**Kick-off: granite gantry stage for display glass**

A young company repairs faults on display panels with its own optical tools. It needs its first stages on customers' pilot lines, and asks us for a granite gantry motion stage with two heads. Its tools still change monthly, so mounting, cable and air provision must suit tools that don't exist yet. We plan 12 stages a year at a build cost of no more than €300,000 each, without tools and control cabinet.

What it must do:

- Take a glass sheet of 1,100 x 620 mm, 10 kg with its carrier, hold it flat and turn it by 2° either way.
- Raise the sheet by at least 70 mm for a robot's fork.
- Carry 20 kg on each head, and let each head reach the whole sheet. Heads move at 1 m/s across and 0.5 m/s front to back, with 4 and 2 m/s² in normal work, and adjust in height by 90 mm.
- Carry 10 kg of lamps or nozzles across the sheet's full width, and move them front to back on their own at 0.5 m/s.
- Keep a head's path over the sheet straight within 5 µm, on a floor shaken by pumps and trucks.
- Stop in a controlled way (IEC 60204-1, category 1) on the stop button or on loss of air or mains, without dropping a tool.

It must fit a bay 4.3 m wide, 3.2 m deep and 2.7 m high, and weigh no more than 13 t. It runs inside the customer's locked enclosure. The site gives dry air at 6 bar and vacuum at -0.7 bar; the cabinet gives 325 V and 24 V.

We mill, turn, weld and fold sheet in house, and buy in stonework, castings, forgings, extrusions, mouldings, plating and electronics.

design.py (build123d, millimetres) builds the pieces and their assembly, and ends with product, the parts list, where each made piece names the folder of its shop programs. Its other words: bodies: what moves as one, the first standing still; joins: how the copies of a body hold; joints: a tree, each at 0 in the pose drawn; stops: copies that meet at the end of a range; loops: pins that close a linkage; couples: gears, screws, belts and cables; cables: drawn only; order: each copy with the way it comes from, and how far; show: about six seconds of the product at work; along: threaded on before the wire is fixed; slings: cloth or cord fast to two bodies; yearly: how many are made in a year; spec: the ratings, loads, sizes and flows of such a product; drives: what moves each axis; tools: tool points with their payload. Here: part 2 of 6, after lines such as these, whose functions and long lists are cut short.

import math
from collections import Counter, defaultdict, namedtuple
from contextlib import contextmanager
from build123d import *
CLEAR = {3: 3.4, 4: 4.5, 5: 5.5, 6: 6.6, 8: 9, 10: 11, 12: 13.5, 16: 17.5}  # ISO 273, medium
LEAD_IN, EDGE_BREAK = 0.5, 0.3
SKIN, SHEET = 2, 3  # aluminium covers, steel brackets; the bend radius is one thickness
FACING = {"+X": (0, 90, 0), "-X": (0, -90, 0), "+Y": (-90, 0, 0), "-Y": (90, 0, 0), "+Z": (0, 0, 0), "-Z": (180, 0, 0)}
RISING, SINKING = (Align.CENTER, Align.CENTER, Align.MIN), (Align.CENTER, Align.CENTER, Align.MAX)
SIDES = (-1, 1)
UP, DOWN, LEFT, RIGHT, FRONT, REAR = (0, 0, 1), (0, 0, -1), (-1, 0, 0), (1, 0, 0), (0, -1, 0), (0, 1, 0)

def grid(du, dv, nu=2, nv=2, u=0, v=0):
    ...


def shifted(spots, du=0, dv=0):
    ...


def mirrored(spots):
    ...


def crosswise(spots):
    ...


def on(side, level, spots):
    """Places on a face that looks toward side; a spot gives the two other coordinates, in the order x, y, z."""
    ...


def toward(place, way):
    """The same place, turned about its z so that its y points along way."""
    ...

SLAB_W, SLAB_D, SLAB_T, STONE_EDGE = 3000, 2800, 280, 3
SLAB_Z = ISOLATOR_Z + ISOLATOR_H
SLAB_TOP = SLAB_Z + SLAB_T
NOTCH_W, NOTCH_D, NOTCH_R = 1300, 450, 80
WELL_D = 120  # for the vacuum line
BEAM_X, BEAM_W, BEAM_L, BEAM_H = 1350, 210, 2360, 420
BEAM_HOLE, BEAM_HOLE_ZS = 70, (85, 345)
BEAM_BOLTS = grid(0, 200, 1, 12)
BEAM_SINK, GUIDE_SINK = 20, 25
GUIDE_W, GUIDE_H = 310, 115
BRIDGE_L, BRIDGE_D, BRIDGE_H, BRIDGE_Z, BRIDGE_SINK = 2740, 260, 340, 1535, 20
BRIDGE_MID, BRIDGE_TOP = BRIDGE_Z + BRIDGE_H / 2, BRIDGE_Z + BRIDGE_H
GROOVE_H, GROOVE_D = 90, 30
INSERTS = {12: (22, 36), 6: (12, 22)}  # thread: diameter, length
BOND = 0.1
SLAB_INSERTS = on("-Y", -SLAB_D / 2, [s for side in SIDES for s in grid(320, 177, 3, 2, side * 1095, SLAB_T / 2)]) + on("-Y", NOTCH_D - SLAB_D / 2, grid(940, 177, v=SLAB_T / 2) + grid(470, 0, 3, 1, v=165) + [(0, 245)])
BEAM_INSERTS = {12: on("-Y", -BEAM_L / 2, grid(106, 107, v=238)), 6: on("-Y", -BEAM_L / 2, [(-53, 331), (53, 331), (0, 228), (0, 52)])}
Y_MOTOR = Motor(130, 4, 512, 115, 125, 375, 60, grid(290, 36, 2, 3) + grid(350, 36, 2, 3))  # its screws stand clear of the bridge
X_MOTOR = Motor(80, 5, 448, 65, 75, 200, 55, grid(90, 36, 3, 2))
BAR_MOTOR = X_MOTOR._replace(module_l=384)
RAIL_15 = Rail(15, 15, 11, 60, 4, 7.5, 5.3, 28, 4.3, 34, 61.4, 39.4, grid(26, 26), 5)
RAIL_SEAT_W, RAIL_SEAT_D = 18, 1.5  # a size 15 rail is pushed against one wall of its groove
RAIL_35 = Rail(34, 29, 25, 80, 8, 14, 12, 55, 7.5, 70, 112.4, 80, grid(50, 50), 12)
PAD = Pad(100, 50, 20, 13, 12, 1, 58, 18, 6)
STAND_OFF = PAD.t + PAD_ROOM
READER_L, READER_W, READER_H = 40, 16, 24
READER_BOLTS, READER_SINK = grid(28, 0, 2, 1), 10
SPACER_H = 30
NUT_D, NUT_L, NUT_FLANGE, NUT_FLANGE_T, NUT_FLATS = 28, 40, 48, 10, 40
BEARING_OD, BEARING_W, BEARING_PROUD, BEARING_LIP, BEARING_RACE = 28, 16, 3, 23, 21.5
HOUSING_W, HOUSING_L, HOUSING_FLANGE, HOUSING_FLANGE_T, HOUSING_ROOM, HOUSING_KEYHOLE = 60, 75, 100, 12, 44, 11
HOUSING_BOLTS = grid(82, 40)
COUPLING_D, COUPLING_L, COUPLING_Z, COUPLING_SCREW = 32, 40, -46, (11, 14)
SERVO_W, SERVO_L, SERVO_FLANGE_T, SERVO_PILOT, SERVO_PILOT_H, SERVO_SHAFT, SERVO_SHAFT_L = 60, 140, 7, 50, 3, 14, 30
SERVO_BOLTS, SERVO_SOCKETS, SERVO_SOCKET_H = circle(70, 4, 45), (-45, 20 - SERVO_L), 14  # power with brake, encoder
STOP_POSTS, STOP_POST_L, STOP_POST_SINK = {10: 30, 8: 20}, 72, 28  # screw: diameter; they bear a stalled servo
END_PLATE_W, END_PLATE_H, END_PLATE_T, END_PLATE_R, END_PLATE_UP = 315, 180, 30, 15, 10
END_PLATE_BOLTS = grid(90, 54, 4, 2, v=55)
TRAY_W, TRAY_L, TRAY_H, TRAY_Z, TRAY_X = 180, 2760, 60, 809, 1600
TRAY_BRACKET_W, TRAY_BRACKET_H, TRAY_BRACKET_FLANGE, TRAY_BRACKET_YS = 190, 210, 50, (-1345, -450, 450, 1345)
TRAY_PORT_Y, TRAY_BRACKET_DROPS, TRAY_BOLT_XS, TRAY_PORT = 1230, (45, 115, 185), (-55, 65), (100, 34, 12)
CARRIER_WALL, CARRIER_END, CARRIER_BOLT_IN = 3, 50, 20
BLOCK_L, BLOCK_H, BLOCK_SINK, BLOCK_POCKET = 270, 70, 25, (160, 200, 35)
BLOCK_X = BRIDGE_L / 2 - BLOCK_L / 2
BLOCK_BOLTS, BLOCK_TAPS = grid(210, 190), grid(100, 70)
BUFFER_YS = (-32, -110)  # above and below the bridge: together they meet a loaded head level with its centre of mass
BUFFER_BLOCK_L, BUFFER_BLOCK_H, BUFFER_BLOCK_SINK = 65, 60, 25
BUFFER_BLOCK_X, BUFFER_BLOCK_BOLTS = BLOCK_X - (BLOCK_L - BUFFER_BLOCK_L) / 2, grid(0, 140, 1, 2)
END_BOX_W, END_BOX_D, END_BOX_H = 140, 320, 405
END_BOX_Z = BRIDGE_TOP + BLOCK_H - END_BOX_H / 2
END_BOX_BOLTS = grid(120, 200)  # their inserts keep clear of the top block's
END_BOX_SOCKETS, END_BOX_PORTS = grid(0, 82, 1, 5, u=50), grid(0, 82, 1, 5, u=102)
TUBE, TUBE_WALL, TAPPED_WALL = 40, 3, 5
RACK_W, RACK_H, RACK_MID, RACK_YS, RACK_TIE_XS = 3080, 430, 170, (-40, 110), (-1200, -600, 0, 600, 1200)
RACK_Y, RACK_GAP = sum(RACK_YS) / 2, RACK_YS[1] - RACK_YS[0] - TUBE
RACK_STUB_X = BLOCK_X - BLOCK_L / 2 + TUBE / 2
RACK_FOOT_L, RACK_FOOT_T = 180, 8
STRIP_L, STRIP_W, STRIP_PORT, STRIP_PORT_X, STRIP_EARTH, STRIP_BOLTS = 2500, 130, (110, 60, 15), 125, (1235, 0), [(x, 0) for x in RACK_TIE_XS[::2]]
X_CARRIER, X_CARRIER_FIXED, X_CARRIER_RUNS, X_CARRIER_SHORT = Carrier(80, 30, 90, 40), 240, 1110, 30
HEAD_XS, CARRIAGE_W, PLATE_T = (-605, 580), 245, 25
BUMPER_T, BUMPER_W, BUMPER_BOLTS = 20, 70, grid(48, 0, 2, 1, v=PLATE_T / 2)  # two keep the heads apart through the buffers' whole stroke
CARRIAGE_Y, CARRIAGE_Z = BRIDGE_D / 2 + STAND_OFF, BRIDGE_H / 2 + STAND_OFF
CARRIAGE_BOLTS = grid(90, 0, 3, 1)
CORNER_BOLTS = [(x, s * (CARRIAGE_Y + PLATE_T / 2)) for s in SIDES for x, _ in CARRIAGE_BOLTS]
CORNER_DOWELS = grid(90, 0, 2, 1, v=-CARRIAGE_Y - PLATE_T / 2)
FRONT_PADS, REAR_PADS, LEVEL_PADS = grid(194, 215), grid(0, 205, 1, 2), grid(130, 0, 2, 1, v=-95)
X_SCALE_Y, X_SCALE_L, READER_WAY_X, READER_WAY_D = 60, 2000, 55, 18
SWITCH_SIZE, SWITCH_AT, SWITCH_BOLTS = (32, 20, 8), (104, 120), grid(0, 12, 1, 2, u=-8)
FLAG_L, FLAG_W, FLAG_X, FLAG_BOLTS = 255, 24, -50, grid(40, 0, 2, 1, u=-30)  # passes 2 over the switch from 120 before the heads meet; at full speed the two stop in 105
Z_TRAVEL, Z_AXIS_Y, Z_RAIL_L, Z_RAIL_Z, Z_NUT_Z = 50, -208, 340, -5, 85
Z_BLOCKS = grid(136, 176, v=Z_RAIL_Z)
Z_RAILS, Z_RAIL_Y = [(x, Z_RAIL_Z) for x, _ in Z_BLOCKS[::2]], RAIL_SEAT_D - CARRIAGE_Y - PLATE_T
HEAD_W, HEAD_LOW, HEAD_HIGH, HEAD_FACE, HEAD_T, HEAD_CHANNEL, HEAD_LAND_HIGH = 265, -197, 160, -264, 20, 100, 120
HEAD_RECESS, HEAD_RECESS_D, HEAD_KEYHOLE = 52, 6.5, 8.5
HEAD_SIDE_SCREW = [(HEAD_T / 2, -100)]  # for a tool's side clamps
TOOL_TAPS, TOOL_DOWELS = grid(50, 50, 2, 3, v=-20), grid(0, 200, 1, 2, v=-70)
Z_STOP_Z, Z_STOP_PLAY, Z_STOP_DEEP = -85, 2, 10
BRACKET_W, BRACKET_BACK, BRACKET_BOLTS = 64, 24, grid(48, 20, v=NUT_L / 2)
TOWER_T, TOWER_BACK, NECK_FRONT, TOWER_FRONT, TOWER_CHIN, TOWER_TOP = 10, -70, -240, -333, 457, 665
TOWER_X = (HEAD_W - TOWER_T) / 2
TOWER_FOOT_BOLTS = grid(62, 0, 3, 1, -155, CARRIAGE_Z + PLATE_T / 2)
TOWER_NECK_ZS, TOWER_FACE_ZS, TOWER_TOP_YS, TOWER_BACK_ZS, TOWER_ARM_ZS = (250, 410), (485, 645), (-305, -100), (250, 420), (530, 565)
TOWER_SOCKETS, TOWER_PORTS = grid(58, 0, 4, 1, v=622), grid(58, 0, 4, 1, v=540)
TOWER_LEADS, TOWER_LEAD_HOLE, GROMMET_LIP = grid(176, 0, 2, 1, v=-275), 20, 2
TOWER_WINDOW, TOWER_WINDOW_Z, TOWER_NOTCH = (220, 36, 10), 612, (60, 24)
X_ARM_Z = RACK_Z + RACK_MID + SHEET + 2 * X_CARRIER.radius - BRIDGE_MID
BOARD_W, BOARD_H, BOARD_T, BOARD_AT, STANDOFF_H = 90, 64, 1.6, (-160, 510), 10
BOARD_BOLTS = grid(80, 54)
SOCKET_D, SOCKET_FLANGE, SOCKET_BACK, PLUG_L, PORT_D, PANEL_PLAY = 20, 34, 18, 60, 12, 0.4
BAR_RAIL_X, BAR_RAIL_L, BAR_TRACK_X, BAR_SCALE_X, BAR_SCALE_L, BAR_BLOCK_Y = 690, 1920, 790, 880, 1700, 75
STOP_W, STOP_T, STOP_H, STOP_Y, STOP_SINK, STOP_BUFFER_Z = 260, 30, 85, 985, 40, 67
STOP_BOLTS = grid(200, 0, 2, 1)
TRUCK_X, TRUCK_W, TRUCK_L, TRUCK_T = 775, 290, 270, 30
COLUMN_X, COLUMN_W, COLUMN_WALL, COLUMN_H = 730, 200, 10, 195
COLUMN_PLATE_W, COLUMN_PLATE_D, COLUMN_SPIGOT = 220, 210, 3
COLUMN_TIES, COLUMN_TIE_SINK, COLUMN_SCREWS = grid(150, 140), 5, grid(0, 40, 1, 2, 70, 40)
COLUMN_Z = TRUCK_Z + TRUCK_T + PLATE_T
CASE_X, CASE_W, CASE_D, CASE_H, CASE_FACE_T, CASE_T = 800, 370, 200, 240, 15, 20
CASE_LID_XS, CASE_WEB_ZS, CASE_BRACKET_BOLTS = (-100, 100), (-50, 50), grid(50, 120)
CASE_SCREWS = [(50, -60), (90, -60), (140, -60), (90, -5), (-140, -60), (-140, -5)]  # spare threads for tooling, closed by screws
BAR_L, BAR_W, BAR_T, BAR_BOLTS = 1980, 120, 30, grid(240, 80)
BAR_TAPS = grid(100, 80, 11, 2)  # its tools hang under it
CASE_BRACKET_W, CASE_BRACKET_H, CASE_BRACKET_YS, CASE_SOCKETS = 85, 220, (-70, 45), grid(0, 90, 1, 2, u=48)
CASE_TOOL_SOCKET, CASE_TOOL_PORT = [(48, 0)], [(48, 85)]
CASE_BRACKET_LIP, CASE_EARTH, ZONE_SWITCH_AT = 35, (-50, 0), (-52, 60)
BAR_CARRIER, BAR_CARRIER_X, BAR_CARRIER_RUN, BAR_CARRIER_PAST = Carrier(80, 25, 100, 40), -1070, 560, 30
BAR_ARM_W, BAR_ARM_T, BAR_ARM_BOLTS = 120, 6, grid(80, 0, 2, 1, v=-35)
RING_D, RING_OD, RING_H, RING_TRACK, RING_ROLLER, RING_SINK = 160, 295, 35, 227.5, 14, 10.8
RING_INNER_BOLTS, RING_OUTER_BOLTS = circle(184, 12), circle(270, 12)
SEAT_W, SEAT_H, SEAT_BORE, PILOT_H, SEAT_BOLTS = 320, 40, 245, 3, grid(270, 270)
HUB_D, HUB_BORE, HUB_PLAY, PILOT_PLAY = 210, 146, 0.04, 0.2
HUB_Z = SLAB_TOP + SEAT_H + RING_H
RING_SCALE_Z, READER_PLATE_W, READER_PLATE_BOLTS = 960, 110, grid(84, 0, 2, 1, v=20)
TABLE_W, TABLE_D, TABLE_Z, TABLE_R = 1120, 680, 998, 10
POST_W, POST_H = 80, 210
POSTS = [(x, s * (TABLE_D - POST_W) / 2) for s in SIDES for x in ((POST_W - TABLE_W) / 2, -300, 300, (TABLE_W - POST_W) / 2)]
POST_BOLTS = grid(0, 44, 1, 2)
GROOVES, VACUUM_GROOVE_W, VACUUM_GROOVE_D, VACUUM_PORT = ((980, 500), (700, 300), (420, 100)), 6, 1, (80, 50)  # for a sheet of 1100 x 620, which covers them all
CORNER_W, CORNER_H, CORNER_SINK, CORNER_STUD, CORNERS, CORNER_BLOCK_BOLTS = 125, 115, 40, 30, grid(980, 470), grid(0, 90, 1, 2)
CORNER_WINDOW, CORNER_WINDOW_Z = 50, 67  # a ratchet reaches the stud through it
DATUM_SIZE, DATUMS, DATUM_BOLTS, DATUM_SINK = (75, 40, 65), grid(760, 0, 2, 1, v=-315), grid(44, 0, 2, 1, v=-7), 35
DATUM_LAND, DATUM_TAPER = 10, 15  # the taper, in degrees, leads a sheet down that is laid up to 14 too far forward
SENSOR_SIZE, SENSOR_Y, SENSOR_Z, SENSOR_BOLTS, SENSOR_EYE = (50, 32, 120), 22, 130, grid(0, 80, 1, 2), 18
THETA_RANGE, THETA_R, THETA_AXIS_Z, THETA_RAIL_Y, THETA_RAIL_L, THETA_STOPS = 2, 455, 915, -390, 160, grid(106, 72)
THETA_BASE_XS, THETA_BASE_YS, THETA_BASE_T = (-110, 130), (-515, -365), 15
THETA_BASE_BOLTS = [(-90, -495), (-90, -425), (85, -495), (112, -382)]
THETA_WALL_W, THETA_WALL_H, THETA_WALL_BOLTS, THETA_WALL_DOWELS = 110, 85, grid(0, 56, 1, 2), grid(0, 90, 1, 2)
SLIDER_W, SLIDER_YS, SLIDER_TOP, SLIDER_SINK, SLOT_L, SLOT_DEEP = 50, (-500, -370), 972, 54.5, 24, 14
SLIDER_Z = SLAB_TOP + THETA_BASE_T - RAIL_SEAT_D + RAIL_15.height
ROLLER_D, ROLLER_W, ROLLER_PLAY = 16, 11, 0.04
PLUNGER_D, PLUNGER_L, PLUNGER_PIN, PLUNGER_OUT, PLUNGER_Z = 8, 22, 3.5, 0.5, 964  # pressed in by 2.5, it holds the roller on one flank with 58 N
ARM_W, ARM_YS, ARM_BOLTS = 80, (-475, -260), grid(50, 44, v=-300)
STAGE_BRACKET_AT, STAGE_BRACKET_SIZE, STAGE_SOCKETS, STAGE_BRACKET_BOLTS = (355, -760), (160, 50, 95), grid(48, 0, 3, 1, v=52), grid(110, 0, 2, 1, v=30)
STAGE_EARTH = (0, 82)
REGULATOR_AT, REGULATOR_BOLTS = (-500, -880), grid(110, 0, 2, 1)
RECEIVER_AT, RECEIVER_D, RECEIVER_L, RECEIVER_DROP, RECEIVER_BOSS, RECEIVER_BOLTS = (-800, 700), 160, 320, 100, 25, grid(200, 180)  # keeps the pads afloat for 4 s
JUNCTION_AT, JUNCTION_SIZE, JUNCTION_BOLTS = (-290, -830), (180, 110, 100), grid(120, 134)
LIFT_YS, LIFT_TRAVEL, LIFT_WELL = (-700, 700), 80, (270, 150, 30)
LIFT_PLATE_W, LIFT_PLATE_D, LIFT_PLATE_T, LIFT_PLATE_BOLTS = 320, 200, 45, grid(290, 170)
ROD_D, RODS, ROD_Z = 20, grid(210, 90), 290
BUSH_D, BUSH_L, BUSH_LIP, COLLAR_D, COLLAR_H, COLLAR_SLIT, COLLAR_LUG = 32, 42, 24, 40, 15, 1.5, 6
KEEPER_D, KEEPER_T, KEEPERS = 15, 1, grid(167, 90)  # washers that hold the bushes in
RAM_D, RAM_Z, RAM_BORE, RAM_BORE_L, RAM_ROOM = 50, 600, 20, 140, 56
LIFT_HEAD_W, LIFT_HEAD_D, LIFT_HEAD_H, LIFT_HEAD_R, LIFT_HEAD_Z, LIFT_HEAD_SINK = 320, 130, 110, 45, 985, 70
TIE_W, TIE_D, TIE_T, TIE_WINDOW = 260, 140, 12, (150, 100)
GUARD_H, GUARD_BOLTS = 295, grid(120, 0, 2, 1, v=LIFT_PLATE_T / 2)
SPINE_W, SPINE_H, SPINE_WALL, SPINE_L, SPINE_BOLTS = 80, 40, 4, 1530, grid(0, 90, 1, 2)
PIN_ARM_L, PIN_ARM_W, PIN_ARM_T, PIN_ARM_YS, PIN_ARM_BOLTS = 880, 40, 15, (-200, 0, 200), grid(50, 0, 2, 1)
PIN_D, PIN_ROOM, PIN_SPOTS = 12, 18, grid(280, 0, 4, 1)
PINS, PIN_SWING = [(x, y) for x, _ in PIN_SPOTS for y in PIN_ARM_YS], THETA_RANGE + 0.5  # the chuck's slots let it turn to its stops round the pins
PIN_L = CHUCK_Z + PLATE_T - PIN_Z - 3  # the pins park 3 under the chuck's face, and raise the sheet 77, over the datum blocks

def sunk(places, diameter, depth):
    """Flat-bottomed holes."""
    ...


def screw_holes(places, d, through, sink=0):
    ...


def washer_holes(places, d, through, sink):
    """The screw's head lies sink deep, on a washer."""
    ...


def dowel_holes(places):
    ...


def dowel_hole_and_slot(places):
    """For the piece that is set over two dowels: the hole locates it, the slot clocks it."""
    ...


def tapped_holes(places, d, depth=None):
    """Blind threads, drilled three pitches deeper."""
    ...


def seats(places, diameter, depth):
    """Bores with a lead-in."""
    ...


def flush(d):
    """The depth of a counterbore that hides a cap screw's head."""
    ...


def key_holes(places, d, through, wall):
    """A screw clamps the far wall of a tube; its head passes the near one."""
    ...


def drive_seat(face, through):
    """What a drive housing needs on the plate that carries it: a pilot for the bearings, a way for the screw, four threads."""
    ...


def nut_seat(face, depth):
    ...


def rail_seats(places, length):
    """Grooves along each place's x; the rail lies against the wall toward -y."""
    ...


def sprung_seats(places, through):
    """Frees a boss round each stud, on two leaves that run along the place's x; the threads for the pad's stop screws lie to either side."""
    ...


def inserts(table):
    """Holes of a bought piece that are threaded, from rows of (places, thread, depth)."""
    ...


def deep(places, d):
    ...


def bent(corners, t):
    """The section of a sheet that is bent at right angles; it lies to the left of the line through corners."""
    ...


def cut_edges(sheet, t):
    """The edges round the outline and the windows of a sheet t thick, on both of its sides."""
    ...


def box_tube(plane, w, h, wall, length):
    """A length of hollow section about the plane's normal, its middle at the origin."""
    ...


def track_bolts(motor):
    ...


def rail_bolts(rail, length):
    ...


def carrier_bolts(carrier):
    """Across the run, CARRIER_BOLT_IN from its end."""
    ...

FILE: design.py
# ================================================================ Bridge fittings
def make_top_block():
    with BuildPart() as block:
        with BuildSketch():
            RectangleRounded(BLOCK_L, BRIDGE_D, 4)
        extrude(amount=BLOCK_H)
        with BuildSketch():
            RectangleRounded(*BLOCK_POCKET[:2], 15)
        extrude(amount=BLOCK_POCKET[2], mode=Mode.SUBTRACT)
        screw_holes(on("+Z", BLOCK_H, BLOCK_BOLTS), 10, BLOCK_H, BLOCK_SINK)
        tapped_holes(on("+Z", BLOCK_H, BLOCK_TAPS), 8)
        tapped_holes(on("-X", -BLOCK_L / 2, [(s * BUFFER_YS[0], STAND_OFF + PLATE_T / 2) for s in SIDES]), 6)
    return block.part


def make_buffer_block():
    """Hangs under the bridge, z = 0."""
    with BuildPart() as block:
        with BuildSketch():
            RectangleRounded(BUFFER_BLOCK_L, BRIDGE_D, 2)
        extrude(amount=-BUFFER_BLOCK_H)
        screw_holes(on("-Z", -BUFFER_BLOCK_H, BUFFER_BLOCK_BOLTS), 10, BUFFER_BLOCK_H, BUFFER_BLOCK_SINK)
        tapped_holes(on("-X", -BUFFER_BLOCK_L / 2, [(s * BUFFER_YS[1], -STAND_OFF - PLATE_T / 2) for s in SIDES]), 6)
    return block.part


def make_end_box(dressed=True):
    y = END_BOX_D / 2
    with BuildPart() as box:
        with BuildSketch():
            add(bent([(END_BOX_W, y), (0, y), (0, -y), (END_BOX_W, -y)], SKIN))
        extrude(amount=END_BOX_H / 2, both=True)
        screw_holes(on("+X", SKIN, END_BOX_BOLTS), 6, SKIN)
        sunk(on("-Y", -y, END_BOX_SOCKETS), SOCKET_D + PANEL_PLAY, SKIN)
        sunk(on("-Y", -y, END_BOX_PORTS), PORT_D + PANEL_PLAY, SKIN)
        if dressed:
            chamfer(cut_edges(box, SKIN), EDGE_BREAK)
    return box.part


def rack_tube(length, taps=()):
    """Along x, with a vent underneath, or with threads on top."""
    with BuildPart() as tube:
        add(box_tube(Plane.YZ, TUBE, TUBE, TAPPED_WALL if taps else TUBE_WALL, length))
        if taps:
            sunk(on("+Z", TUBE / 2, taps), 4, TAPPED_WALL)
        else:
            sunk(on("-Z", -TUBE / 2, [(0, 0)]), CLEAR[4], TUBE_WALL)
    return tube.part


def make_rack_rail():
    return rack_tube(RACK_W - 2 * TUBE)


def make_rack_post():
    with BuildPart() as post:
        add(box_tube(Plane.XY, TUBE, TUBE, TUBE_WALL, RACK_H))
        chamfer(post.faces().filter_by(Axis.Z).edges(), EDGE_BREAK)
    return post.part


def make_rack_stub():
    return box_tube(Plane.XY, TUBE, TUBE, TUBE_WALL, RACK_MID - TUBE)


def make_rack_sole():
    return rack_tube(RACK_W / 2 - RACK_STUB_X - 1.5 * TUBE)


def make_rack_tie():
    return rack_tube(RACK_GAP, [(0, 0)])


def make_rack_foot():
    with BuildPart() as foot:
        with BuildSketch():
            RectangleRounded(RACK_FOOT_L, RACK_GAP, 2)
        extrude(amount=RACK_FOOT_T)
        screw_holes(on("+Z", RACK_FOOT_T, [(x, 0) for x, y in BLOCK_TAPS if y > 0]), 8, RACK_FOOT_T)
    return foot.part


def make_carrier_strip(dressed=True):
    with BuildPart() as strip:
        with BuildSketch():
            RectangleRounded(STRIP_L, STRIP_W, 4)
            with GridLocations(2 * STRIP_PORT_X, 0, 2, 1):
                RectangleRounded(*STRIP_PORT, mode=Mode.SUBTRACT)  # the cables come up here
        extrude(amount=SHEET)
        screw_holes(on("+Z", SHEET, STRIP_BOLTS), 4, SHEET)
        screw_holes(on("+Z", SHEET, [(s * (X_CARRIER_FIXED + CARRIER_BOLT_IN), v) for s in SIDES for _, v in carrier_bolts(X_CARRIER)] + [STRIP_EARTH]), 5, SHEET)
        if dressed:
            chamfer(cut_edges(strip, SHEET), EDGE_BREAK)
    return strip.part


# ================================================================ Heads
def upright_plate():
    """A carriage's front or rear plate; its inner face lies on y = 0, its outer toward -y."""
    with BuildPart() as plate:
        with BuildSketch(Plane.XZ):
            Rectangle(CARRIAGE_W, 2 * CARRIAGE_Z)
        extrude(amount=PLATE_T)
        edge = shifted(CARRIAGE_BOLTS, dv=-PLATE_T / 2)
        tapped_holes(on("+Z", CARRIAGE_Z, edge) + on("-Z", -CARRIAGE_Z, edge), 8)
    return plate.part


def make_front_plate():
    """Its four studs set the motor's gap; the rear plate's two sprung ones then set the preload."""
    with BuildPart() as plate:
        add(upright_plate())
        sunk(on("-Y", -PLATE_T, FRONT_PADS), PAD.stud, PLATE_T)
        screw_holes(on("-Y", -PLATE_T, X_MOTOR.bolts), 6, PLATE_T, flush(6))
        rail_seats([toward(place, way) for place, way in zip(on("-Y", -PLATE_T, Z_RAILS), (LEFT, RIGHT))], Z_RAIL_L)
        tapped_holes(on("-Y", RAIL_SEAT_D - PLATE_T, [spot for rail in Z_RAILS for spot in shifted(crosswise(rail_bolts(RAIL_15, Z_RAIL_L)), *rail)]), 4)
        edge = shifted(CORNER_DOWELS, dv=CARRIAGE_Y)
        dowel_holes(on("+Z", CARRIAGE_Z, edge) + on("-Z", -CARRIAGE_Z, edge))
        sunk(on("-Y", -PLATE_T, [(0, Z_STOP_Z)]), 10, PLATE_T)
    return plate.part


def make_rear_plate():
    with BuildPart() as plate:
        add(upright_plate())
        sunk(on("-Y", -PLATE_T, REAR_PADS), PAD.stud, PLATE_T)
        sprung_seats([toward(place, LEFT) for place in on("-Y", -PLATE_T, REAR_PADS)], PLATE_T)
    return plate.part


def level_plate(front):
    with BuildPart() as plate:
        with BuildSketch():
            with Locations((0, front)):
                Rectangle(CARRIAGE_W, CARRIAGE_Y + PLATE_T - front, align=(Align.CENTER, Align.MIN))
        extrude(amount=PLATE_T)
        screw_holes(on("+Z", PLATE_T, CORNER_BOLTS), 8, PLATE_T, flush(8))
        sunk(on("+Z", PLATE_T, LEVEL_PADS), PAD.stud, PLATE_T)
        dowel_hole_and_slot(on("-Z", 0, CORNER_DOWELS))
    return plate.part


def make_bottom_plate():
    with BuildPart() as plate:
        add(level_plate(-CARRIAGE_Y - PLATE_T))
        sprung_seats([toward(place, LEFT) for place in on("+Z", PLATE_T, LEVEL_PADS)], PLATE_T)
        tapped_holes(on("-X", -CARRIAGE_W / 2, shifted(BUMPER_BOLTS, BUFFER_YS[1])), 6)
    return plate.part


def make_top_plate():
    with BuildPart() as plate:
        add(level_plate(NECK_FRONT - SKIN))
        drive_seat(Location((0, Z_AXIS_Y, PLATE_T)), PLATE_T)
        screw_holes(on("+Z", PLATE_T, shifted(READER_BOLTS, dv=X_SCALE_Y)), 3, PLATE_T, READER_SINK)
        sunk(on("+Z", PLATE_T, [(s * READER_WAY_X, X_SCALE_Y) for s in SIDES]), READER_WAY_D, PLATE_T)  # for the pads' hose and the read head's cable
        tapped_holes(on("+Z", PLATE_T, shifted(SWITCH_BOLTS, *SWITCH_AT) + shifted(FLAG_BOLTS, FLAG_X, SWITCH_AT[1])), 3)
        edge = shifted(TOWER_FOOT_BOLTS, dv=-CARRIAGE_Z)
        tapped_holes(on("+X", CARRIAGE_W / 2, edge) + on("-X", -CARRIAGE_W / 2, edge), 6)
        tapped_holes(on("+X", CARRIAGE_W / 2, shifted(BUMPER_BOLTS, BUFFER_YS[0])), 6)
    return plate.part


def make_bumper_block():
    with BuildPart() as block:
        with BuildSketch(Plane.YZ):
            RectangleRounded(BUMPER_W, PLATE_T, 2, align=(Align.CENTER, Align.MIN))
        extrude(amount=BUMPER_T)
        screw_holes(on("+X", BUMPER_T, BUMPER_BOLTS), 6, BUMPER_T, flush(6))
        sunk(on("+X", BUMPER_T, [(0, PLATE_T / 2)]), 6, BUMPER_T)
    return block.part


def make_switch_flag():
    with BuildPart() as flag:
        with BuildSketch():
            RectangleRounded(FLAG_L, FLAG_W, 4, align=(Align.MAX, Align.CENTER))
        extrude(amount=SHEET)
        screw_holes(on("+Z", SHEET, FLAG_BOLTS), 3, SHEET)
    return flag.part


def make_head_plate():
    """The Z slide; its tool face lies on y = 0."""
    land = Z_RAIL_Y - RAIL_15.height - HEAD_FACE
    with BuildPart() as plate:
        with BuildSketch(Plane.XZ):
            with Locations((0, HEAD_LOW)):
                RectangleRounded(HEAD_W, HEAD_HIGH - HEAD_LOW, 3, align=(Align.CENTER, Align.MIN))
        extrude(amount=-land)
        with BuildSketch(Plane.XZ.offset(-land)):  # leaves two lands for the guide blocks
            Rectangle(HEAD_CHANNEL, 2 * HEAD_W)
            with Locations((0, HEAD_LAND_HIGH)):
                Rectangle(HEAD_W, HEAD_W, align=(Align.CENTER, Align.MIN))
        extrude(amount=land - HEAD_T, mode=Mode.SUBTRACT)
        with BuildSketch(Plane.XZ.offset(-HEAD_T)):  # the stop post stands in this slot
            with Locations((0, Z_STOP_Z)):
                SlotCenterToCenter(2 * Z_TRAVEL, STOP_POSTS[10] + 2 * Z_STOP_PLAY, rotation=90)
        extrude(amount=Z_STOP_DEEP, mode=Mode.SUBTRACT)
        sunk(on("-Y", 0, Z_BLOCKS), HEAD_RECESS, HEAD_RECESS_D)
        screw_holes(on("-Y", 0, [spot for x, z in Z_BLOCKS for spot in shifted(RAIL_15.holes, x, z)]), 4, land)
        screw_holes(on("-Y", 0, shifted(BRACKET_BOLTS, dv=Z_NUT_Z)), 5, HEAD_T, flush(5))
        sunk(on("-Y", 0, TOOL_TAPS), 6, HEAD_T)
        sunk(on("-Y", 0, TOOL_DOWELS), 6, 12)
        sunk(on("-Y", 0, FRONT_PADS), HEAD_KEYHOLE, land)  # at mid-stroke a key reaches the front studs, and a spanner their nuts from the side
        tapped_holes(on("+X", HEAD_W / 2, HEAD_SIDE_SCREW) + on("-X", -HEAD_W / 2, HEAD_SIDE_SCREW), 6)
    return plate.part


def make_nut_bracket():
    front = HEAD_FACE + HEAD_T - Z_AXIS_Y
    with BuildPart() as bracket:
        with BuildSketch():
            with Locations((0, front)):
                RectangleRounded(BRACKET_W, BRACKET_BACK - front, 2, align=(Align.CENTER, Align.MIN))
        extrude(amount=NUT_L)
        nut_seat(Location((0, 0, 0), FACING["-Z"]), NUT_L)
        tapped_holes(on("-Y", front, BRACKET_BOLTS), 5)
    return bracket.part


def make_drive_housing():
    """Holds the bearing pair and the servo, with the coupling between them."""
    seat = BEARING_W - BEARING_PROUD
    with BuildPart() as housing:
        with BuildSketch():
            RectangleRounded(HOUSING_FLANGE, HOUSING_W, 4)
        extrude(amount=-HOUSING_FLANGE_T)
        with BuildSketch():
            RectangleRounded(HOUSING_W, HOUSING_W, 4)
        extrude(amount=-HOUSING_L)
        seats([Location()], BEARING_OD, seat)
        sunk([Location()], BEARING_LIP, HOUSING_L)
        sunk(on("-Z", -HOUSING_L, [(0, 0)]), HOUSING_ROOM, HOUSING_L - seat - 4)
        seats(on("-Z", -HOUSING_L, [(0, 0)]), SERVO_PILOT + 0.04, SERVO_PILOT_H + LEAD_IN)
        screw_holes(on("+Z", 0, HOUSING_BOLTS), 6, HOUSING_FLANGE_T)
        tapped_holes(on("-Z", -HOUSING_L, SERVO_BOLTS), 5)
        sunk(on("+Y", HOUSING_W / 2, grid(0, 2 * COUPLING_SCREW[1], 1, 2, COUPLING_SCREW[0], COUPLING_Z)), HOUSING_KEYHOLE, HOUSING_W / 2 - 8)  # for the coupling's key
    return housing.part


def stop_post(screw):
    with BuildPart() as post:
        Cylinder(STOP_POSTS[screw] / 2, STOP_POST_L, align=RISING)
        chamfer(post.edges().filter_by(GeomType.CIRCLE).sort_by(Axis.Z)[-1], 1)
        screw_holes(on("+Z", STOP_POST_L, [(0, 0)]), screw, STOP_POST_L, STOP_POST_SINK)
    return post.part


def make_z_stop():
    return stop_post(10)


def make_theta_stop():
    return stop_post(8)


def make_tower_side():
    with BuildPart() as side:
        with BuildSketch(Plane.YZ) as outline:
            Polygon((NECK_FRONT, CARRIAGE_Z), (TOWER_BACK, CARRIAGE_Z), (TOWER_BACK, TOWER_TOP), (TOWER_FRONT, TOWER_TOP), (TOWER_FRONT, TOWER_CHIN), (NECK_FRONT, TOWER_CHIN), align=None)
            fillet(outline.vertices(), SKIN + 1)
        extrude(amount=TOWER_T / 2, both=True)
        screw_holes(on("+X", TOWER_T / 2, TOWER_FOOT_BOLTS), 6, TOWER_T)
        sunk(on("+X", TOWER_T / 2, shifted(BOARD_BOLTS, *BOARD_AT)), 3, TOWER_T)
        tapped_holes(on("-Y", NECK_FRONT, [(0, z) for z in TOWER_NECK_ZS]) + on("-Y", TOWER_FRONT, [(0, z) for z in TOWER_FACE_ZS]), 4)
        tapped_holes(on("+Z", TOWER_TOP, [(0, y) for y in TOWER_TOP_YS]) + on("+Y", TOWER_BACK, [(0, z) for z in TOWER_BACK_ZS + TOWER_ARM_ZS]), 4)
    return side.part


def both_sides(levels):
    return [(s * TOWER_X, level) for s in SIDES for level in levels]


def make_tower_front(dressed=True):
    with BuildPart() as cover:
        with BuildSketch(Plane.YZ):
            add(bent([(NECK_FRONT, CARRIAGE_Z + PLATE_T + 1), (NECK_FRONT, TOWER_CHIN), (TOWER_FRONT, TOWER_CHIN), (TOWER_FRONT, TOWER_TOP + SKIN)], SKIN))
        extrude(amount=HEAD_W / 2, both=True)
        screw_holes(on("+Y", NECK_FRONT, both_sides(TOWER_NECK_ZS)) + on("+Y", TOWER_FRONT, both_sides(TOWER_FACE_ZS)), 4, SKIN)
        sunk(on("+Y", TOWER_FRONT, TOWER_SOCKETS), SOCKET_D + PANEL_PLAY, SKIN)
        sunk(on("+Y", TOWER_FRONT, TOWER_PORTS), PORT_D + PANEL_PLAY, SKIN)
        sunk(on("+Z", TOWER_CHIN, TOWER_LEADS), TOWER_LEAD_HOLE, SKIN)
        if dressed:
            chamfer(cut_edges(cover, SKIN), EDGE_BREAK)
    return cover.part


def make_tower_back(dressed=True):
    low = CARRIAGE_Z + PLATE_T + 1
    with BuildPart() as cover:
        with BuildSketch(Plane.YZ):
            add(bent([(TOWER_FRONT + 0.5, TOWER_TOP), (TOWER_BACK, TOWER_TOP), (TOWER_BACK, low)], SKIN))
        extrude(amount=HEAD_W / 2, both=True)
        screw_holes(on("-Z", TOWER_TOP, both_sides(TOWER_TOP_YS)) + on("-Y", TOWER_BACK, both_sides(TOWER_BACK_ZS + TOWER_ARM_ZS)), 4, SKIN)
        with BuildSketch(Plane.XZ.offset(-TOWER_BACK)):
            with Locations((0, TOWER_WINDOW_Z)):
                RectangleRounded(*TOWER_WINDOW)
            with Locations((0, low)):
                RectangleRounded(TOWER_NOTCH[0], 2 * TOWER_NOTCH[1], 10)
        extrude(amount=-SKIN, mode=Mode.SUBTRACT)
        if dressed:
            chamfer(cut_edges(cover, SKIN), EDGE_BREAK)
    return cover.part


def make_x_arm():
    """Reaches from the tower through the rack; the carrier's moving end lies on z = 0."""
    back = TOWER_BACK + SKIN
    with BuildPart() as arm:
        with BuildSketch(Plane.YZ):
            add(bent([(RACK_Y + X_CARRIER.w / 2 + 5, 0), (back, 0), (back, TOWER_ARM_ZS[0] - X_ARM_Z - 15)], SHEET))
        extrude(amount=HEAD_W / 2 + 2, both=True)
        screw_holes(on("-Y", back, shifted(both_sides(TOWER_ARM_ZS), dv=-X_ARM_Z)), 4, SHEET)
        screw_holes(on("+Z", 0, [(s * (X_CARRIER_SHORT + CARRIER_BOLT_IN), RACK_Y + v) for s in SIDES for _, v in carrier_bolts(X_CARRIER)]), 5, SHEET)
    return arm.part


def make_head_board():
    with BuildPart() as board:
        with BuildSketch():
            Rectangle(BOARD_W, BOARD_H)
            with Locations(*BOARD_BOLTS):
                Circle(1.6, mode=Mode.SUBTRACT)
        extrude(amount=BOARD_T)
    return board.part


def make_reader_spacer():
    with BuildPart() as spacer:
        with BuildSketch():
            RectangleRounded(READER_L, READER_W, 2)
        extrude(amount=SPACER_H)
        screw_holes(on("+Z", SPACER_H, READER_BOLTS), 3, SPACER_H)
    return spacer.part


# ================================================================ Lower gantry; the outer side looks toward +x
def make_end_stop():
    with BuildPart() as stop:
        with BuildSketch(Plane.XZ):
            RectangleRounded(STOP_W, STOP_H, 2, align=(Align.CENTER, Align.MIN))
        extrude(amount=STOP_T / 2, both=True)
        screw_holes(on("+Z", STOP_H, STOP_BOLTS), 10, STOP_H, STOP_SINK)
        sunk(on("+Y", STOP_T / 2, [(0, STOP_BUFFER_Z)]), 6, STOP_T)
    return stop.part


def make_truck():
    with BuildPart() as truck:
        with BuildSketch():
            RectangleRounded(TRUCK_W, TRUCK_L, 4)
        extrude(amount=TRUCK_T)
        screw_holes(on("+Z", TRUCK_T, [spot for s in SIDES for spot in shifted(RAIL_35.holes, BAR_RAIL_X - TRUCK_X, s * BAR_BLOCK_Y)]), 8, TRUCK_T, flush(8))
        screw_holes(on("+Z", TRUCK_T, shifted(crosswise(BAR_MOTOR.bolts), BAR_TRACK_X - TRUCK_X)), 6, TRUCK_T, flush(6))
        screw_holes(on("+Z", TRUCK_T, shifted(crosswise(READER_BOLTS), BAR_SCALE_X - TRUCK_X)), 3, TRUCK_T, TRUCK_T / 2)
        sunk(on("+Z", TRUCK_T, shifted(COLUMN_TIES, COLUMN_X - TRUCK_X)), 10, TRUCK_T)
    return truck.part


def make_column_plate():
    with BuildPart() as plate:
        with BuildSketch():
            RectangleRounded(COLUMN_PLATE_W, COLUMN_PLATE_D, 4)
        extrude(amount=PLATE_T)
        with BuildSketch(Plane.XY.offset(PLATE_T)):  # spigot
            RectangleRounded(COLUMN_W - 2 * COLUMN_WALL - 0.6, COLUMN_W - 2 * COLUMN_WALL - 0.6, COLUMN_WALL + 1)
        extrude(amount=COLUMN_SPIGOT)
        screw_holes(on("+Z", PLATE_T + COLUMN_SPIGOT, COLUMN_TIES), 10, PLATE_T + COLUMN_SPIGOT)
    return plate.part


def make_column():
    with BuildPart() as column:
        add(box_tube(Plane.XY, COLUMN_W, COLUMN_W, COLUMN_WALL, COLUMN_H))
        sunk(on("+X", COLUMN_W / 2, shifted(BAR_ARM_BOLTS, dv=SLAB_TOP + 2 * BAR_CARRIER.radius - COLUMN_Z - COLUMN_H / 2)), 6, COLUMN_WALL)
        sunk(on("-Y", -COLUMN_W / 2, COLUMN_SCREWS) + on("+Y", COLUMN_W / 2, COLUMN_SCREWS), 6, COLUMN_WALL)  # spare threads; screws close the front ones
    return column.part


def case_bolts():
    return [(x, s * (CASE_H - CASE_T) / 2) for x in CASE_LID_XS for s in SIDES] + [(s * (CASE_W - CASE_T) / 2, z) for z in CASE_WEB_ZS for s in SIDES]


def make_case_face():
    with BuildPart() as face:
        with BuildSketch(Plane.XZ):
            RectangleRounded(CASE_W, CASE_H, 2)
        extrude(amount=CASE_FACE_T)
        screw_holes(on("-Y", -CASE_FACE_T, case_bolts()), 6, CASE_FACE_T, flush(6))
        sunk(on("-Y", -CASE_FACE_T, sorted(set(mirrored(CASE_SCREWS)))), 6, CASE_FACE_T)
    return face.part

def make_case_lid():
    """Floor and lid of the case are the same piece."""
    y = CASE_D / 2 - CASE_FACE_T
    with BuildPart() as lid:
        with BuildSketch():
            Rectangle(CASE_W, 2 * y)
        extrude(amount=CASE_T)
        washer_holes(on("+Z", CASE_T, shifted(COLUMN_TIES, COLUMN_X - CASE_X)), 10, CASE_T, COLUMN_TIE_SINK)
        sunk(on("+Z", CASE_T, BAR_BOLTS), 8, CASE_T)
        edge = [(x, CASE_T / 2) for x in CASE_LID_XS]
        tapped_holes(on("-Y", -y, edge) + on("+Y", y, edge), 6)
    return lid.part


def make_case_web():
    y = CASE_D / 2 - CASE_FACE_T
    with BuildPart() as web:
        with BuildSketch(Plane.YZ):
            Rectangle(2 * y, CASE_H - 2 * CASE_T)
        extrude(amount=CASE_T / 2, both=True)
        sunk(on("+X", CASE_T / 2, CASE_BRACKET_BOLTS), 5, CASE_T)
        edge = [(0, z) for z in CASE_WEB_ZS]
        tapped_holes(on("-Y", -y, edge) + on("+Y", y, edge), 6)
    return web.part


def make_bar():
    with BuildPart() as bar:
        with BuildSketch():
            RectangleRounded(BAR_L, BAR_W, 4)
        extrude(amount=BAR_T)
        screw_holes(on("+Z", BAR_T, [spot for s in SIDES for spot in shifted(BAR_BOLTS, s * CASE_X)]), 8, BAR_T, flush(8))
        tapped_holes(on("-Z", 0, BAR_TAPS), 6)
    return bar.part


ZONE_SWITCH = on("+X", CASE_BRACKET_W, [ZONE_SWITCH_AT])[0]


def make_case_bracket():
    front, back = CASE_BRACKET_YS
    with BuildPart() as bracket:
        with BuildSketch():
            add(bent([(0, back), (0, front), (CASE_BRACKET_W, front), (CASE_BRACKET_W, front + CASE_BRACKET_LIP)], SKIN))
        extrude(amount=CASE_BRACKET_H / 2, both=True)
        screw_holes(on("+X", SKIN, CASE_BRACKET_BOLTS), 5, SKIN)
        sunk(on("-Y", front, CASE_SOCKETS + CASE_TOOL_SOCKET), SOCKET_D + PANEL_PLAY, SKIN)
        sunk(on("-Y", front, CASE_TOOL_PORT), PORT_D + PANEL_PLAY, SKIN)
        screw_holes(on("+X", CASE_BRACKET_W, [CASE_EARTH]), 5, SKIN)
        screw_holes([ZONE_SWITCH * place for place in on("+Z", 0, SWITCH_BOLTS)], 3, SKIN)
    return bracket.part


def make_bar_arm():
    reach = -BAR_CARRIER_X - COLUMN_X - COLUMN_W / 2
    with BuildPart() as arm:
        with BuildSketch(Plane.XZ):
            add(bent([(reach + BAR_CARRIER.w / 2 + 5, 0), (0, 0), (0, BAR_ARM_BOLTS[0][1] - 15)], BAR_ARM_T))
        extrude(amount=BAR_ARM_W / 2, both=True)
        screw_holes(on("+X", BAR_ARM_T, BAR_ARM_BOLTS), 6, BAR_ARM_T)
        sunk(on("+Z", 0, [(reach + v, CARRIER_BOLT_IN - BAR_CARRIER_PAST) for _, v in carrier_bolts(BAR_CARRIER)]), 5, BAR_ARM_T)
    return arm.part


# ================================================================ Table
def make_ring_seat():
    top = SEAT_H + PILOT_H
    with BuildPart() as seat:
        with BuildSketch():
            RectangleRounded(SEAT_W, SEAT_W, 10)
        extrude(amount=top)
        seats(on("+Z", top, [(0, 0)]), RING_OD + PILOT_PLAY, PILOT_H)
        sunk(on("+Z", top, [(0, 0)]), SEAT_BORE, top)
        tapped_holes(on("+Z", SEAT_H, RING_OUTER_BOLTS), 10)
        screw_holes(on("+Z", top, SEAT_BOLTS), 12, top, flush(12))
        tapped_holes(on("+Y", SEAT_W / 2, READER_PLATE_BOLTS), 5)
    return seat.part


def make_table_hub():
    height = TABLE_Z - HUB_Z
    with BuildPart() as hub:
        Cylinder(HUB_D / 2, height, align=RISING)
        Cylinder((RING_D - HUB_PLAY) / 2, PILOT_H + 1, align=SINKING)
        with Locations((0, 0, height)):
            Cylinder((RING_D - PILOT_PLAY) / 2, PILOT_H + 1, align=RISING)
        ends = hub.edges().filter_by(GeomType.CIRCLE).sort_by(Axis.Z)
        chamfer([ends[0], ends[-1]], LEAD_IN)
        Hole(HUB_BORE / 2)
        screw_holes(on("+Z", height, RING_INNER_BOLTS), 10, height)
    return hub.part


def make_reader_plate():
    level = RING_SCALE_Z - SLAB_TOP
    with BuildPart() as plate:
        with BuildSketch(Plane.XZ):
            with Locations((0, 5)):
                RectangleRounded(READER_PLATE_W, level + 10, 5, align=(Align.CENTER, Align.MIN))
        extrude(amount=-SHEET)
        screw_holes(on("+Y", SHEET, READER_PLATE_BOLTS), 5, SHEET)
        screw_holes(on("+Y", SHEET, shifted(READER_BOLTS, dv=level)), 3, SHEET)
    return plate.part


def post_bolts():
    return [spot for post in POSTS for spot in shifted(POST_BOLTS, *post)]


def make_rotary_plate():
    with BuildPart() as plate:
        with BuildSketch():
            RectangleRounded(TABLE_W, TABLE_D, TABLE_R)
        extrude(amount=PLATE_T)
        seats(on("-Z", 0, [(0, 0)]), RING_D, PLATE_T)
        screw_holes(on("+Z", PLATE_T, RING_INNER_BOLTS), 10, PLATE_T, flush(10))
        screw_holes(on("-Z", 0, post_bolts()), 8, PLATE_T, flush(8))
        sunk(on("-Z", 0, ARM_BOLTS), 8, PLATE_T)
    return plate.part


def make_table_post():
    with BuildPart() as post:
        Box(POST_W, POST_W, POST_H, align=RISING)
        tapped_holes(on("+Z", POST_H, POST_BOLTS) + on("-Z", 0, POST_BOLTS), 8)
        spots = shifted(SENSOR_BOLTS, SENSOR_Y, SENSOR_Z)
        tapped_holes(on("+X", POST_W / 2, spots) + on("-X", -POST_W / 2, spots), 4)
    return post.part


def sensor_spots():
    return [(x - math.copysign(POST_W + SENSOR_SIZE[0], x) / 2, y + SENSOR_Y) for x, y in POSTS[1:3]]


def make_chuck():
    with BuildPart() as chuck:
        with BuildSketch():
            RectangleRounded(TABLE_W, TABLE_D, TABLE_R)
        extrude(amount=PLATE_T)
        with BuildSketch(Plane.XY.offset(PLATE_T)):  # three vacuum grooves and the one that joins them
            for w, d in GROOVES:
                RectangleRounded(w + VACUUM_GROOVE_W, d + VACUUM_GROOVE_W, 30 + VACUUM_GROOVE_W / 2)
                RectangleRounded(w - VACUUM_GROOVE_W, d - VACUUM_GROOVE_W, 30 - VACUUM_GROOVE_W / 2, mode=Mode.SUBTRACT)
            with Locations((VACUUM_PORT[0], 0)):
                SlotCenterToCenter(GROOVES[0][1], VACUUM_GROOVE_W, rotation=90)
        extrude(amount=-VACUUM_GROOVE_D, mode=Mode.SUBTRACT)
        screw_holes(on("+Z", PLATE_T, post_bolts()), 8, PLATE_T, flush(8))
        with BuildSketch():
            for x, y in PINS:
                with Locations((x, y)):
                    SlotCenterToCenter(round(2 * math.hypot(x, y) * math.tan(math.radians(PIN_SWING))), PIN_ROOM, rotation=math.degrees(math.atan2(y, x)) + 90)
        extrude(amount=PLATE_T, mode=Mode.SUBTRACT)
        sunk(on("+Z", PLATE_T, sensor_spots()), SENSOR_EYE, PLATE_T)
        sunk(on("+Z", PLATE_T, [VACUUM_PORT]), 6, PLATE_T)
        tapped_holes(on("+Z", PLATE_T, [spot for datum in DATUMS for spot in shifted(DATUM_BOLTS, *datum)]), 6)
    return chuck.part


def make_datum_block():
    """The sheet lies toward +y."""
    w, d, h = DATUM_SIZE
    lead = (h - DATUM_LAND) * math.tan(math.radians(DATUM_TAPER))
    with BuildPart() as block:
        with BuildSketch(Plane.YZ) as outline:
            Polygon((-d / 2, 0), (d / 2, 0), (d / 2, DATUM_LAND), (d / 2 - lead, h), (-d / 2, h), align=None)
            fillet(outline.vertices().group_by(Axis.Y)[-1], 2)
        extrude(amount=w / 2, both=True)
        screw_holes(on("+Z", h, DATUM_BOLTS), 6, h, DATUM_SINK)
    return block.part


def make_corner_block():
    with BuildPart() as block:
        with BuildSketch():
            RectangleRounded(CORNER_W, CORNER_W, 6)
        extrude(amount=CORNER_H)
        screw_holes(on("+Z", CORNER_H, CORNER_BLOCK_BOLTS), 10, CORNER_H, CORNER_SINK)
        sunk(on("+Z", CORNER_H, [(0, 0)]), PAD.stud, CORNER_STUD)
        sunk(on("+X", CORNER_W / 2, [(0, CORNER_WINDOW_Z)]), CORNER_WINDOW, CORNER_W)
    return block.part


def make_theta_base():
    """Its origin lies under the cam follower."""
    (x0, x1), (y0, y1) = THETA_BASE_XS, THETA_BASE_YS
    with BuildPart() as base:
        with BuildSketch():
            with Locations((x0, y0 + THETA_R)):
                RectangleRounded(x1 - x0, y1 - y0, 4, align=Align.MIN)
        extrude(amount=THETA_BASE_T)
        screw_holes(on("+Z", THETA_BASE_T, shifted(THETA_BASE_BOLTS, dv=THETA_R)), 8, THETA_BASE_T, flush(8))
        screw_holes(on("-Z", 0, shifted(THETA_WALL_BOLTS, x1 - PLATE_T / 2)), 8, THETA_BASE_T, flush(8))
        dowel_hole_and_slot(on("+Z", THETA_BASE_T, shifted(THETA_WALL_DOWELS, x1 - PLATE_T / 2)))
        rail_seats(on("+Z", THETA_BASE_T, [(0, THETA_RAIL_Y + THETA_R)]), THETA_RAIL_L)
        sunk(on("+Z", THETA_BASE_T, shifted(rail_bolts(RAIL_15, THETA_RAIL_L), dv=THETA_RAIL_Y + THETA_R)), 4, THETA_BASE_T)
        sunk(on("+Z", THETA_BASE_T, THETA_STOPS), 8, THETA_BASE_T)
    return base.part


def make_theta_wall():
    """The housing sits on x = 0."""
    with BuildPart() as wall:
        with BuildSketch(Plane.YZ):
            Rectangle(THETA_WALL_W, THETA_WALL_H, align=(Align.CENTER, Align.MIN))
        extrude(amount=-PLATE_T)
        drive_seat(on("+X", 0, [(0, THETA_AXIS_Z - SLAB_TOP - THETA_BASE_T)])[0] * Rot(0, 0, 90), PLATE_T)
        tapped_holes(on("-Z", 0, shifted(THETA_WALL_BOLTS, -PLATE_T / 2)), 8)
        dowel_holes(on("-Z", 0, shifted(THETA_WALL_DOWELS, -PLATE_T / 2)))
    return wall.part


def make_theta_slider():
    height = SLIDER_TOP - SLIDER_Z
    with BuildPart() as slider:
        with BuildSketch():
            with Locations((0, SLIDER_YS[0] + THETA_R)):
                RectangleRounded(SLIDER_W, SLIDER_YS[1] - SLIDER_YS[0], 2, align=(Align.CENTER, Align.MIN))
        extrude(amount=height)
        with BuildSketch(Plane.XY.offset(height)):
            SlotOverall(SLOT_L, ROLLER_D + ROLLER_PLAY, rotation=90)
        extrude(amount=-SLOT_DEEP, mode=Mode.SUBTRACT)
        screw_holes(on("+Z", height, shifted(RAIL_15.holes, dv=THETA_RAIL_Y + THETA_R)), 4, height, SLIDER_SINK)
        nut_seat(on("+X", SLIDER_W / 2, [(0, THETA_AXIS_Z - SLIDER_Z)])[0] * Rot(0, 0, 90), SLIDER_W)
        sunk(on("+X", SLIDER_W / 2, [(0, PLUNGER_Z - SLIDER_Z)]), PLUNGER_D, SLIDER_W / 2)
    return slider.part


def make_theta_arm():
    with BuildPart() as arm:
        with BuildSketch():
            Polygon((-ARM_W / 2, ARM_YS[1]), (-ARM_W / 2, -TABLE_D / 2), (-ARM_W / 4, ARM_YS[0]), (ARM_W / 4, ARM_YS[0]), (ARM_W / 2, -TABLE_D / 2), (ARM_W / 2, ARM_YS[1]), align=None)
        extrude(amount=-PLATE_T)
        screw_holes(on("-Z", -PLATE_T, ARM_BOLTS), 8, PLATE_T, flush(8))
        tapped_holes(on("-Z", -PLATE_T, [(0, -THETA_R)]), 6)
    return arm.part


def make_stage_bracket():
    w, d, h = STAGE_BRACKET_SIZE
    with BuildPart() as bracket:
        with BuildSketch(Plane.YZ):
            add(bent([(0, h), (0, 0), (d, 0)], SKIN))
        extrude(amount=w / 2, both=True)
        screw_holes(on("+Z", SKIN, STAGE_BRACKET_BOLTS), 6, SKIN)
        sunk(on("-Y", 0, STAGE_SOCKETS), SOCKET_D + PANEL_PLAY, SKIN)
        screw_holes(on("-Y", 0, [STAGE_EARTH]), 5, SKIN)
    return bracket.part


# ================================================================ Pin lift
def lift_plate():
    """It lies on the stone at z = 0; the ball bushes go in from that side."""
    with BuildPart() as plate:
        with BuildSketch():
            RectangleRounded(LIFT_PLATE_W, LIFT_PLATE_D, 4)
        extrude(amount=LIFT_PLATE_T)
        seats(on("-Z", 0, RODS), BUSH_D, BUSH_L)
        sunk(on("-Z", 0, RODS), BUSH_LIP, LIFT_PLATE_T)
        tapped_holes(on("-Z", 0, KEEPERS), 5)
        screw_holes(on("+Z", LIFT_PLATE_T, LIFT_PLATE_BOLTS), 10, LIFT_PLATE_T, flush(10))
    return plate.part


def make_lift_guide_plate():
    with BuildPart() as plate:
        add(lift_plate())
        sunk(on("+Z", LIFT_PLATE_T, [(0, 0)]), RAM_ROOM, LIFT_PLATE_T)
    return plate.part


def make_lift_drive_plate():
    with BuildPart() as plate:
        add(lift_plate())
        drive_seat(Location((0, 0, LIFT_PLATE_T)), LIFT_PLATE_T)
        tapped_holes(on("+X", LIFT_PLATE_W / 2, GUARD_BOLTS) + on("-X", -LIFT_PLATE_W / 2, GUARD_BOLTS), 5)
    return plate.part


def make_lift_rod():
    length = LIFT_HEAD_Z - ROD_Z
    with BuildPart() as rod:
        Cylinder(ROD_D / 2, length, align=RISING)
        chamfer(rod.edges().filter_by(GeomType.CIRCLE), 1)
        tapped_holes(on("+Z", length, [(0, 0)]) + on("-Z", 0, [(0, 0)]), 8)
    return rod.part


def make_lift_ram():
    length = LIFT_HEAD_Z - RAM_Z
    with BuildPart() as ram:
        Cylinder(RAM_D / 2, length, align=RISING)
        nut_seat(Location((0, 0, 0), FACING["-Z"]), NUT_L + 2)
        sunk(on("-Z", 0, [(0, 0)]), RAM_BORE, RAM_BORE_L)
        tapped_holes(on("+Z", length, [(0, 0)]), 12)
    return ram.part


def make_lift_head():
    with BuildPart() as head:
        with BuildSketch(Plane.XZ) as outline:
            Rectangle(LIFT_HEAD_W, LIFT_HEAD_H, align=(Align.CENTER, Align.MIN))
            fillet(outline.vertices().group_by(Axis.Y)[-1], LIFT_HEAD_R)
        extrude(amount=LIFT_HEAD_D / 2, both=True)
        screw_holes(on("+Z", LIFT_HEAD_H, RODS), 8, LIFT_HEAD_H, LIFT_HEAD_SINK)
        screw_holes(on("+Z", LIFT_HEAD_H, [(0, 0)]), 12, LIFT_HEAD_H, LIFT_HEAD_SINK)
        tapped_holes(on("+Z", LIFT_HEAD_H, SPINE_BOLTS), 8)
    return head.part


def make_lift_tie():
    with BuildPart() as tie:
        with BuildSketch():
            RectangleRounded(TIE_W, TIE_D, 12)
            RectangleRounded(*TIE_WINDOW, 12, mode=Mode.SUBTRACT)
        extrude(amount=TIE_T)
        screw_holes(on("+Z", TIE_T, RODS), 8, TIE_T)
    return tie.part


def make_lift_guard(dressed=True):
    """Closed toward +y; its top edge lies 5 under z = 0."""
    x, y = LIFT_PLATE_W / 2, LIFT_PLATE_D / 2
    with BuildPart() as guard:
        with BuildSketch(Plane.XY.offset(-5)):
            add(bent([(-x, -y), (-x, y + 1), (x, y + 1), (x, -y)], SKIN))
        extrude(amount=-GUARD_H)
        spots = [(v, -z) for v, z in GUARD_BOLTS]
        screw_holes(on("+X", x + SKIN, spots) + on("-X", -x - SKIN, spots), 5, SKIN)
        if dressed:
            chamfer(cut_edges(guard, SKIN), EDGE_BREAK)
    return guard.part


def make_spine():
    with BuildPart() as spine:
        add(box_tube(Plane.XZ, SPINE_W, SPINE_H, SPINE_WALL, SPINE_L))
        chamfer(spine.faces().filter_by(Axis.Y).edges(), EDGE_BREAK)
        key_holes(on("+Z", SPINE_H / 2, [spot for y in LIFT_YS for spot in shifted(SPINE_BOLTS, dv=y)]), 8, SPINE_H, SPINE_WALL)
        key_holes(on("-Z", -SPINE_H / 2, [spot for y in PIN_ARM_YS for spot in shifted(PIN_ARM_BOLTS, dv=y)]), 6, SPINE_H, SPINE_WALL)
    return spine.part


def make_pin_arm():
    with BuildPart() as arm:
        Box(PIN_ARM_L, PIN_ARM_W, PIN_ARM_T, align=RISING)
        sunk(on("+Z", PIN_ARM_T, PIN_ARM_BOLTS), 6, PIN_ARM_T)
        screw_holes(on("+Z", PIN_ARM_T, PIN_SPOTS), 5, PIN_ARM_T)
    return arm.part


def make_lift_pin():
    with BuildPart() as pin:
        Cylinder(PIN_D / 2, PIN_L, align=RISING)
        fillet(pin.edges().filter_by(GeomType.CIRCLE).sort_by(Axis.Z)[-1], PIN_D / 3)
        tapped_holes(on("-Z", 0, [(0, 0)]), 5)
    return pin.part


# ================================================================ Granite: sawn, cored and lapped by a stone works, which also bonds the stainless inserts that are in use
SLAB_THREADS = [
    deep(on("+Z", SLAB_T, mirrored(shifted(crosswise(rail_bolts(RAIL_35, BAR_RAIL_L)), BAR_RAIL_X)) + THETA_BASE_BOLTS), 8),
    deep(on("+Z", SLAB_T, mirrored(shifted(crosswise(track_bolts(BAR_MOTOR)), BAR_TRACK_X))), 5),
    deep(on("+Z", SLAB_T, [(BAR_CARRIER_X + v, BAR_CARRIER_PAST - CARRIER_BOLT_IN) for _, v in carrier_bolts(BAR_CARRIER)]), 5),
    deep(on("+Z", SLAB_T, mirrored([spot for s in SIDES for spot in shifted(STOP_BOLTS, BAR_TRACK_X, s * STOP_Y)]) + [spot for corner in CORNERS for spot in shifted(CORNER_BLOCK_BOLTS, *corner)]), 10),
    deep([place for y in LIFT_YS for side, z in (("+Z", SLAB_T), ("-Z", 0)) for place in on(side, z, shifted(LIFT_PLATE_BOLTS, dv=y))], 10),
    deep(on("+Z", SLAB_T, SEAT_BOLTS), 12),
    deep(on("-Z", 0, shifted(RECEIVER_BOLTS, *RECEIVER_AT)), 8),
    deep(on("+Z", SLAB_T, shifted(STAGE_BRACKET_BOLTS, *STAGE_BRACKET_AT)) + on("-Z", 0, shifted(REGULATOR_BOLTS, *REGULATOR_AT) + shifted(JUNCTION_BOLTS, *JUNCTION_AT)), 6),
    deep([place for side, s in (("-X", -1), ("+X", 1)) for place in on(side, s * SLAB_W / 2, [(y, TRAY_Z - SLAB_Z - drop) for y in TRAY_BRACKET_YS for drop in TRAY_BRACKET_DROPS])], 8),
]
GUIDE_THREADS = [
    deep(on("+Z", GUIDE_H, crosswise(track_bolts(Y_MOTOR))), 5),
    deep([place for side, s in (("-Y", -1), ("+Y", 1)) for place in on(side, s * BEAM_L / 2, shifted(END_PLATE_BOLTS, dv=END_PLATE_UP))], 8),
]
BRIDGE_THREADS = [
    deep(on("-Y", GROOVE_D - BRIDGE_D / 2, track_bolts(X_MOTOR)), 5),
    deep(on("+Z", BRIDGE_H / 2, mirrored(shifted(BLOCK_BOLTS, BLOCK_X))) + on("-Z", -BRIDGE_H / 2, mirrored(shifted(BUFFER_BLOCK_BOLTS, BUFFER_BLOCK_X))), 10),
    deep([place for side, s in (("-X", -1), ("+X", 1)) for place in on(side, s * BRIDGE_L / 2, shifted(END_BOX_BOLTS, dv=END_BOX_Z - BRIDGE_MID))], 6),
]


def insert_holes(places, d):
    sunk(places, INSERTS[d][0] + 2 * BOND, INSERTS[d][1])


def make_slab():
    with BuildPart() as slab:
        with BuildSketch():
            Rectangle(SLAB_W, SLAB_D)
            with Locations((0, -SLAB_D / 2)):
                RectangleRounded(NOTCH_W, 2 * NOTCH_D, NOTCH_R, mode=Mode.SUBTRACT)
        extrude(amount=SLAB_T)
        chamfer(slab.edges().group_by(Axis.Z)[0] + slab.edges().group_by(Axis.Z)[-1], STONE_EDGE)
        with BuildSketch():
            Circle(WELL_D / 2)
            with Locations(*[(0, y) for y in LIFT_YS]):
                RectangleRounded(*LIFT_WELL)
        extrude(amount=SLAB_T, mode=Mode.SUBTRACT)
        washer_holes(on("-Z", 0, mirrored(shifted(BEAM_BOLTS, BEAM_X))), 16, SLAB_T, BEAM_SINK)
        insert_holes(SLAB_INSERTS, 12)
        inserts(SLAB_THREADS)
    return slab.part


def make_side_beam():
    with BuildPart() as beam:
        Box(BEAM_W, BEAM_L, BEAM_H, align=RISING)
        chamfer(beam.edges(), STONE_EDGE)
        sunk(on("+X", BEAM_W / 2, [(y, z) for _, y in BEAM_BOLTS for z in BEAM_HOLE_ZS]), BEAM_HOLE, BEAM_W)
        screw_holes(on("-Z", 0, BEAM_BOLTS) + on("+Z", BEAM_H, BEAM_BOLTS), 16, BEAM_H - BEAM_HOLE_ZS[1])
        for d, places in BEAM_INSERTS.items():
            insert_holes(places, d)
    return beam.part


def make_guide():
    with BuildPart() as guide:
        Box(GUIDE_W, BEAM_L, GUIDE_H, align=RISING)
        chamfer(guide.edges().filter_by(Axis.Y), STONE_EDGE)
        washer_holes(on("+Z", GUIDE_H, BEAM_BOLTS), 16, GUIDE_H, GUIDE_SINK)
        inserts(GUIDE_THREADS)
    return guide.part
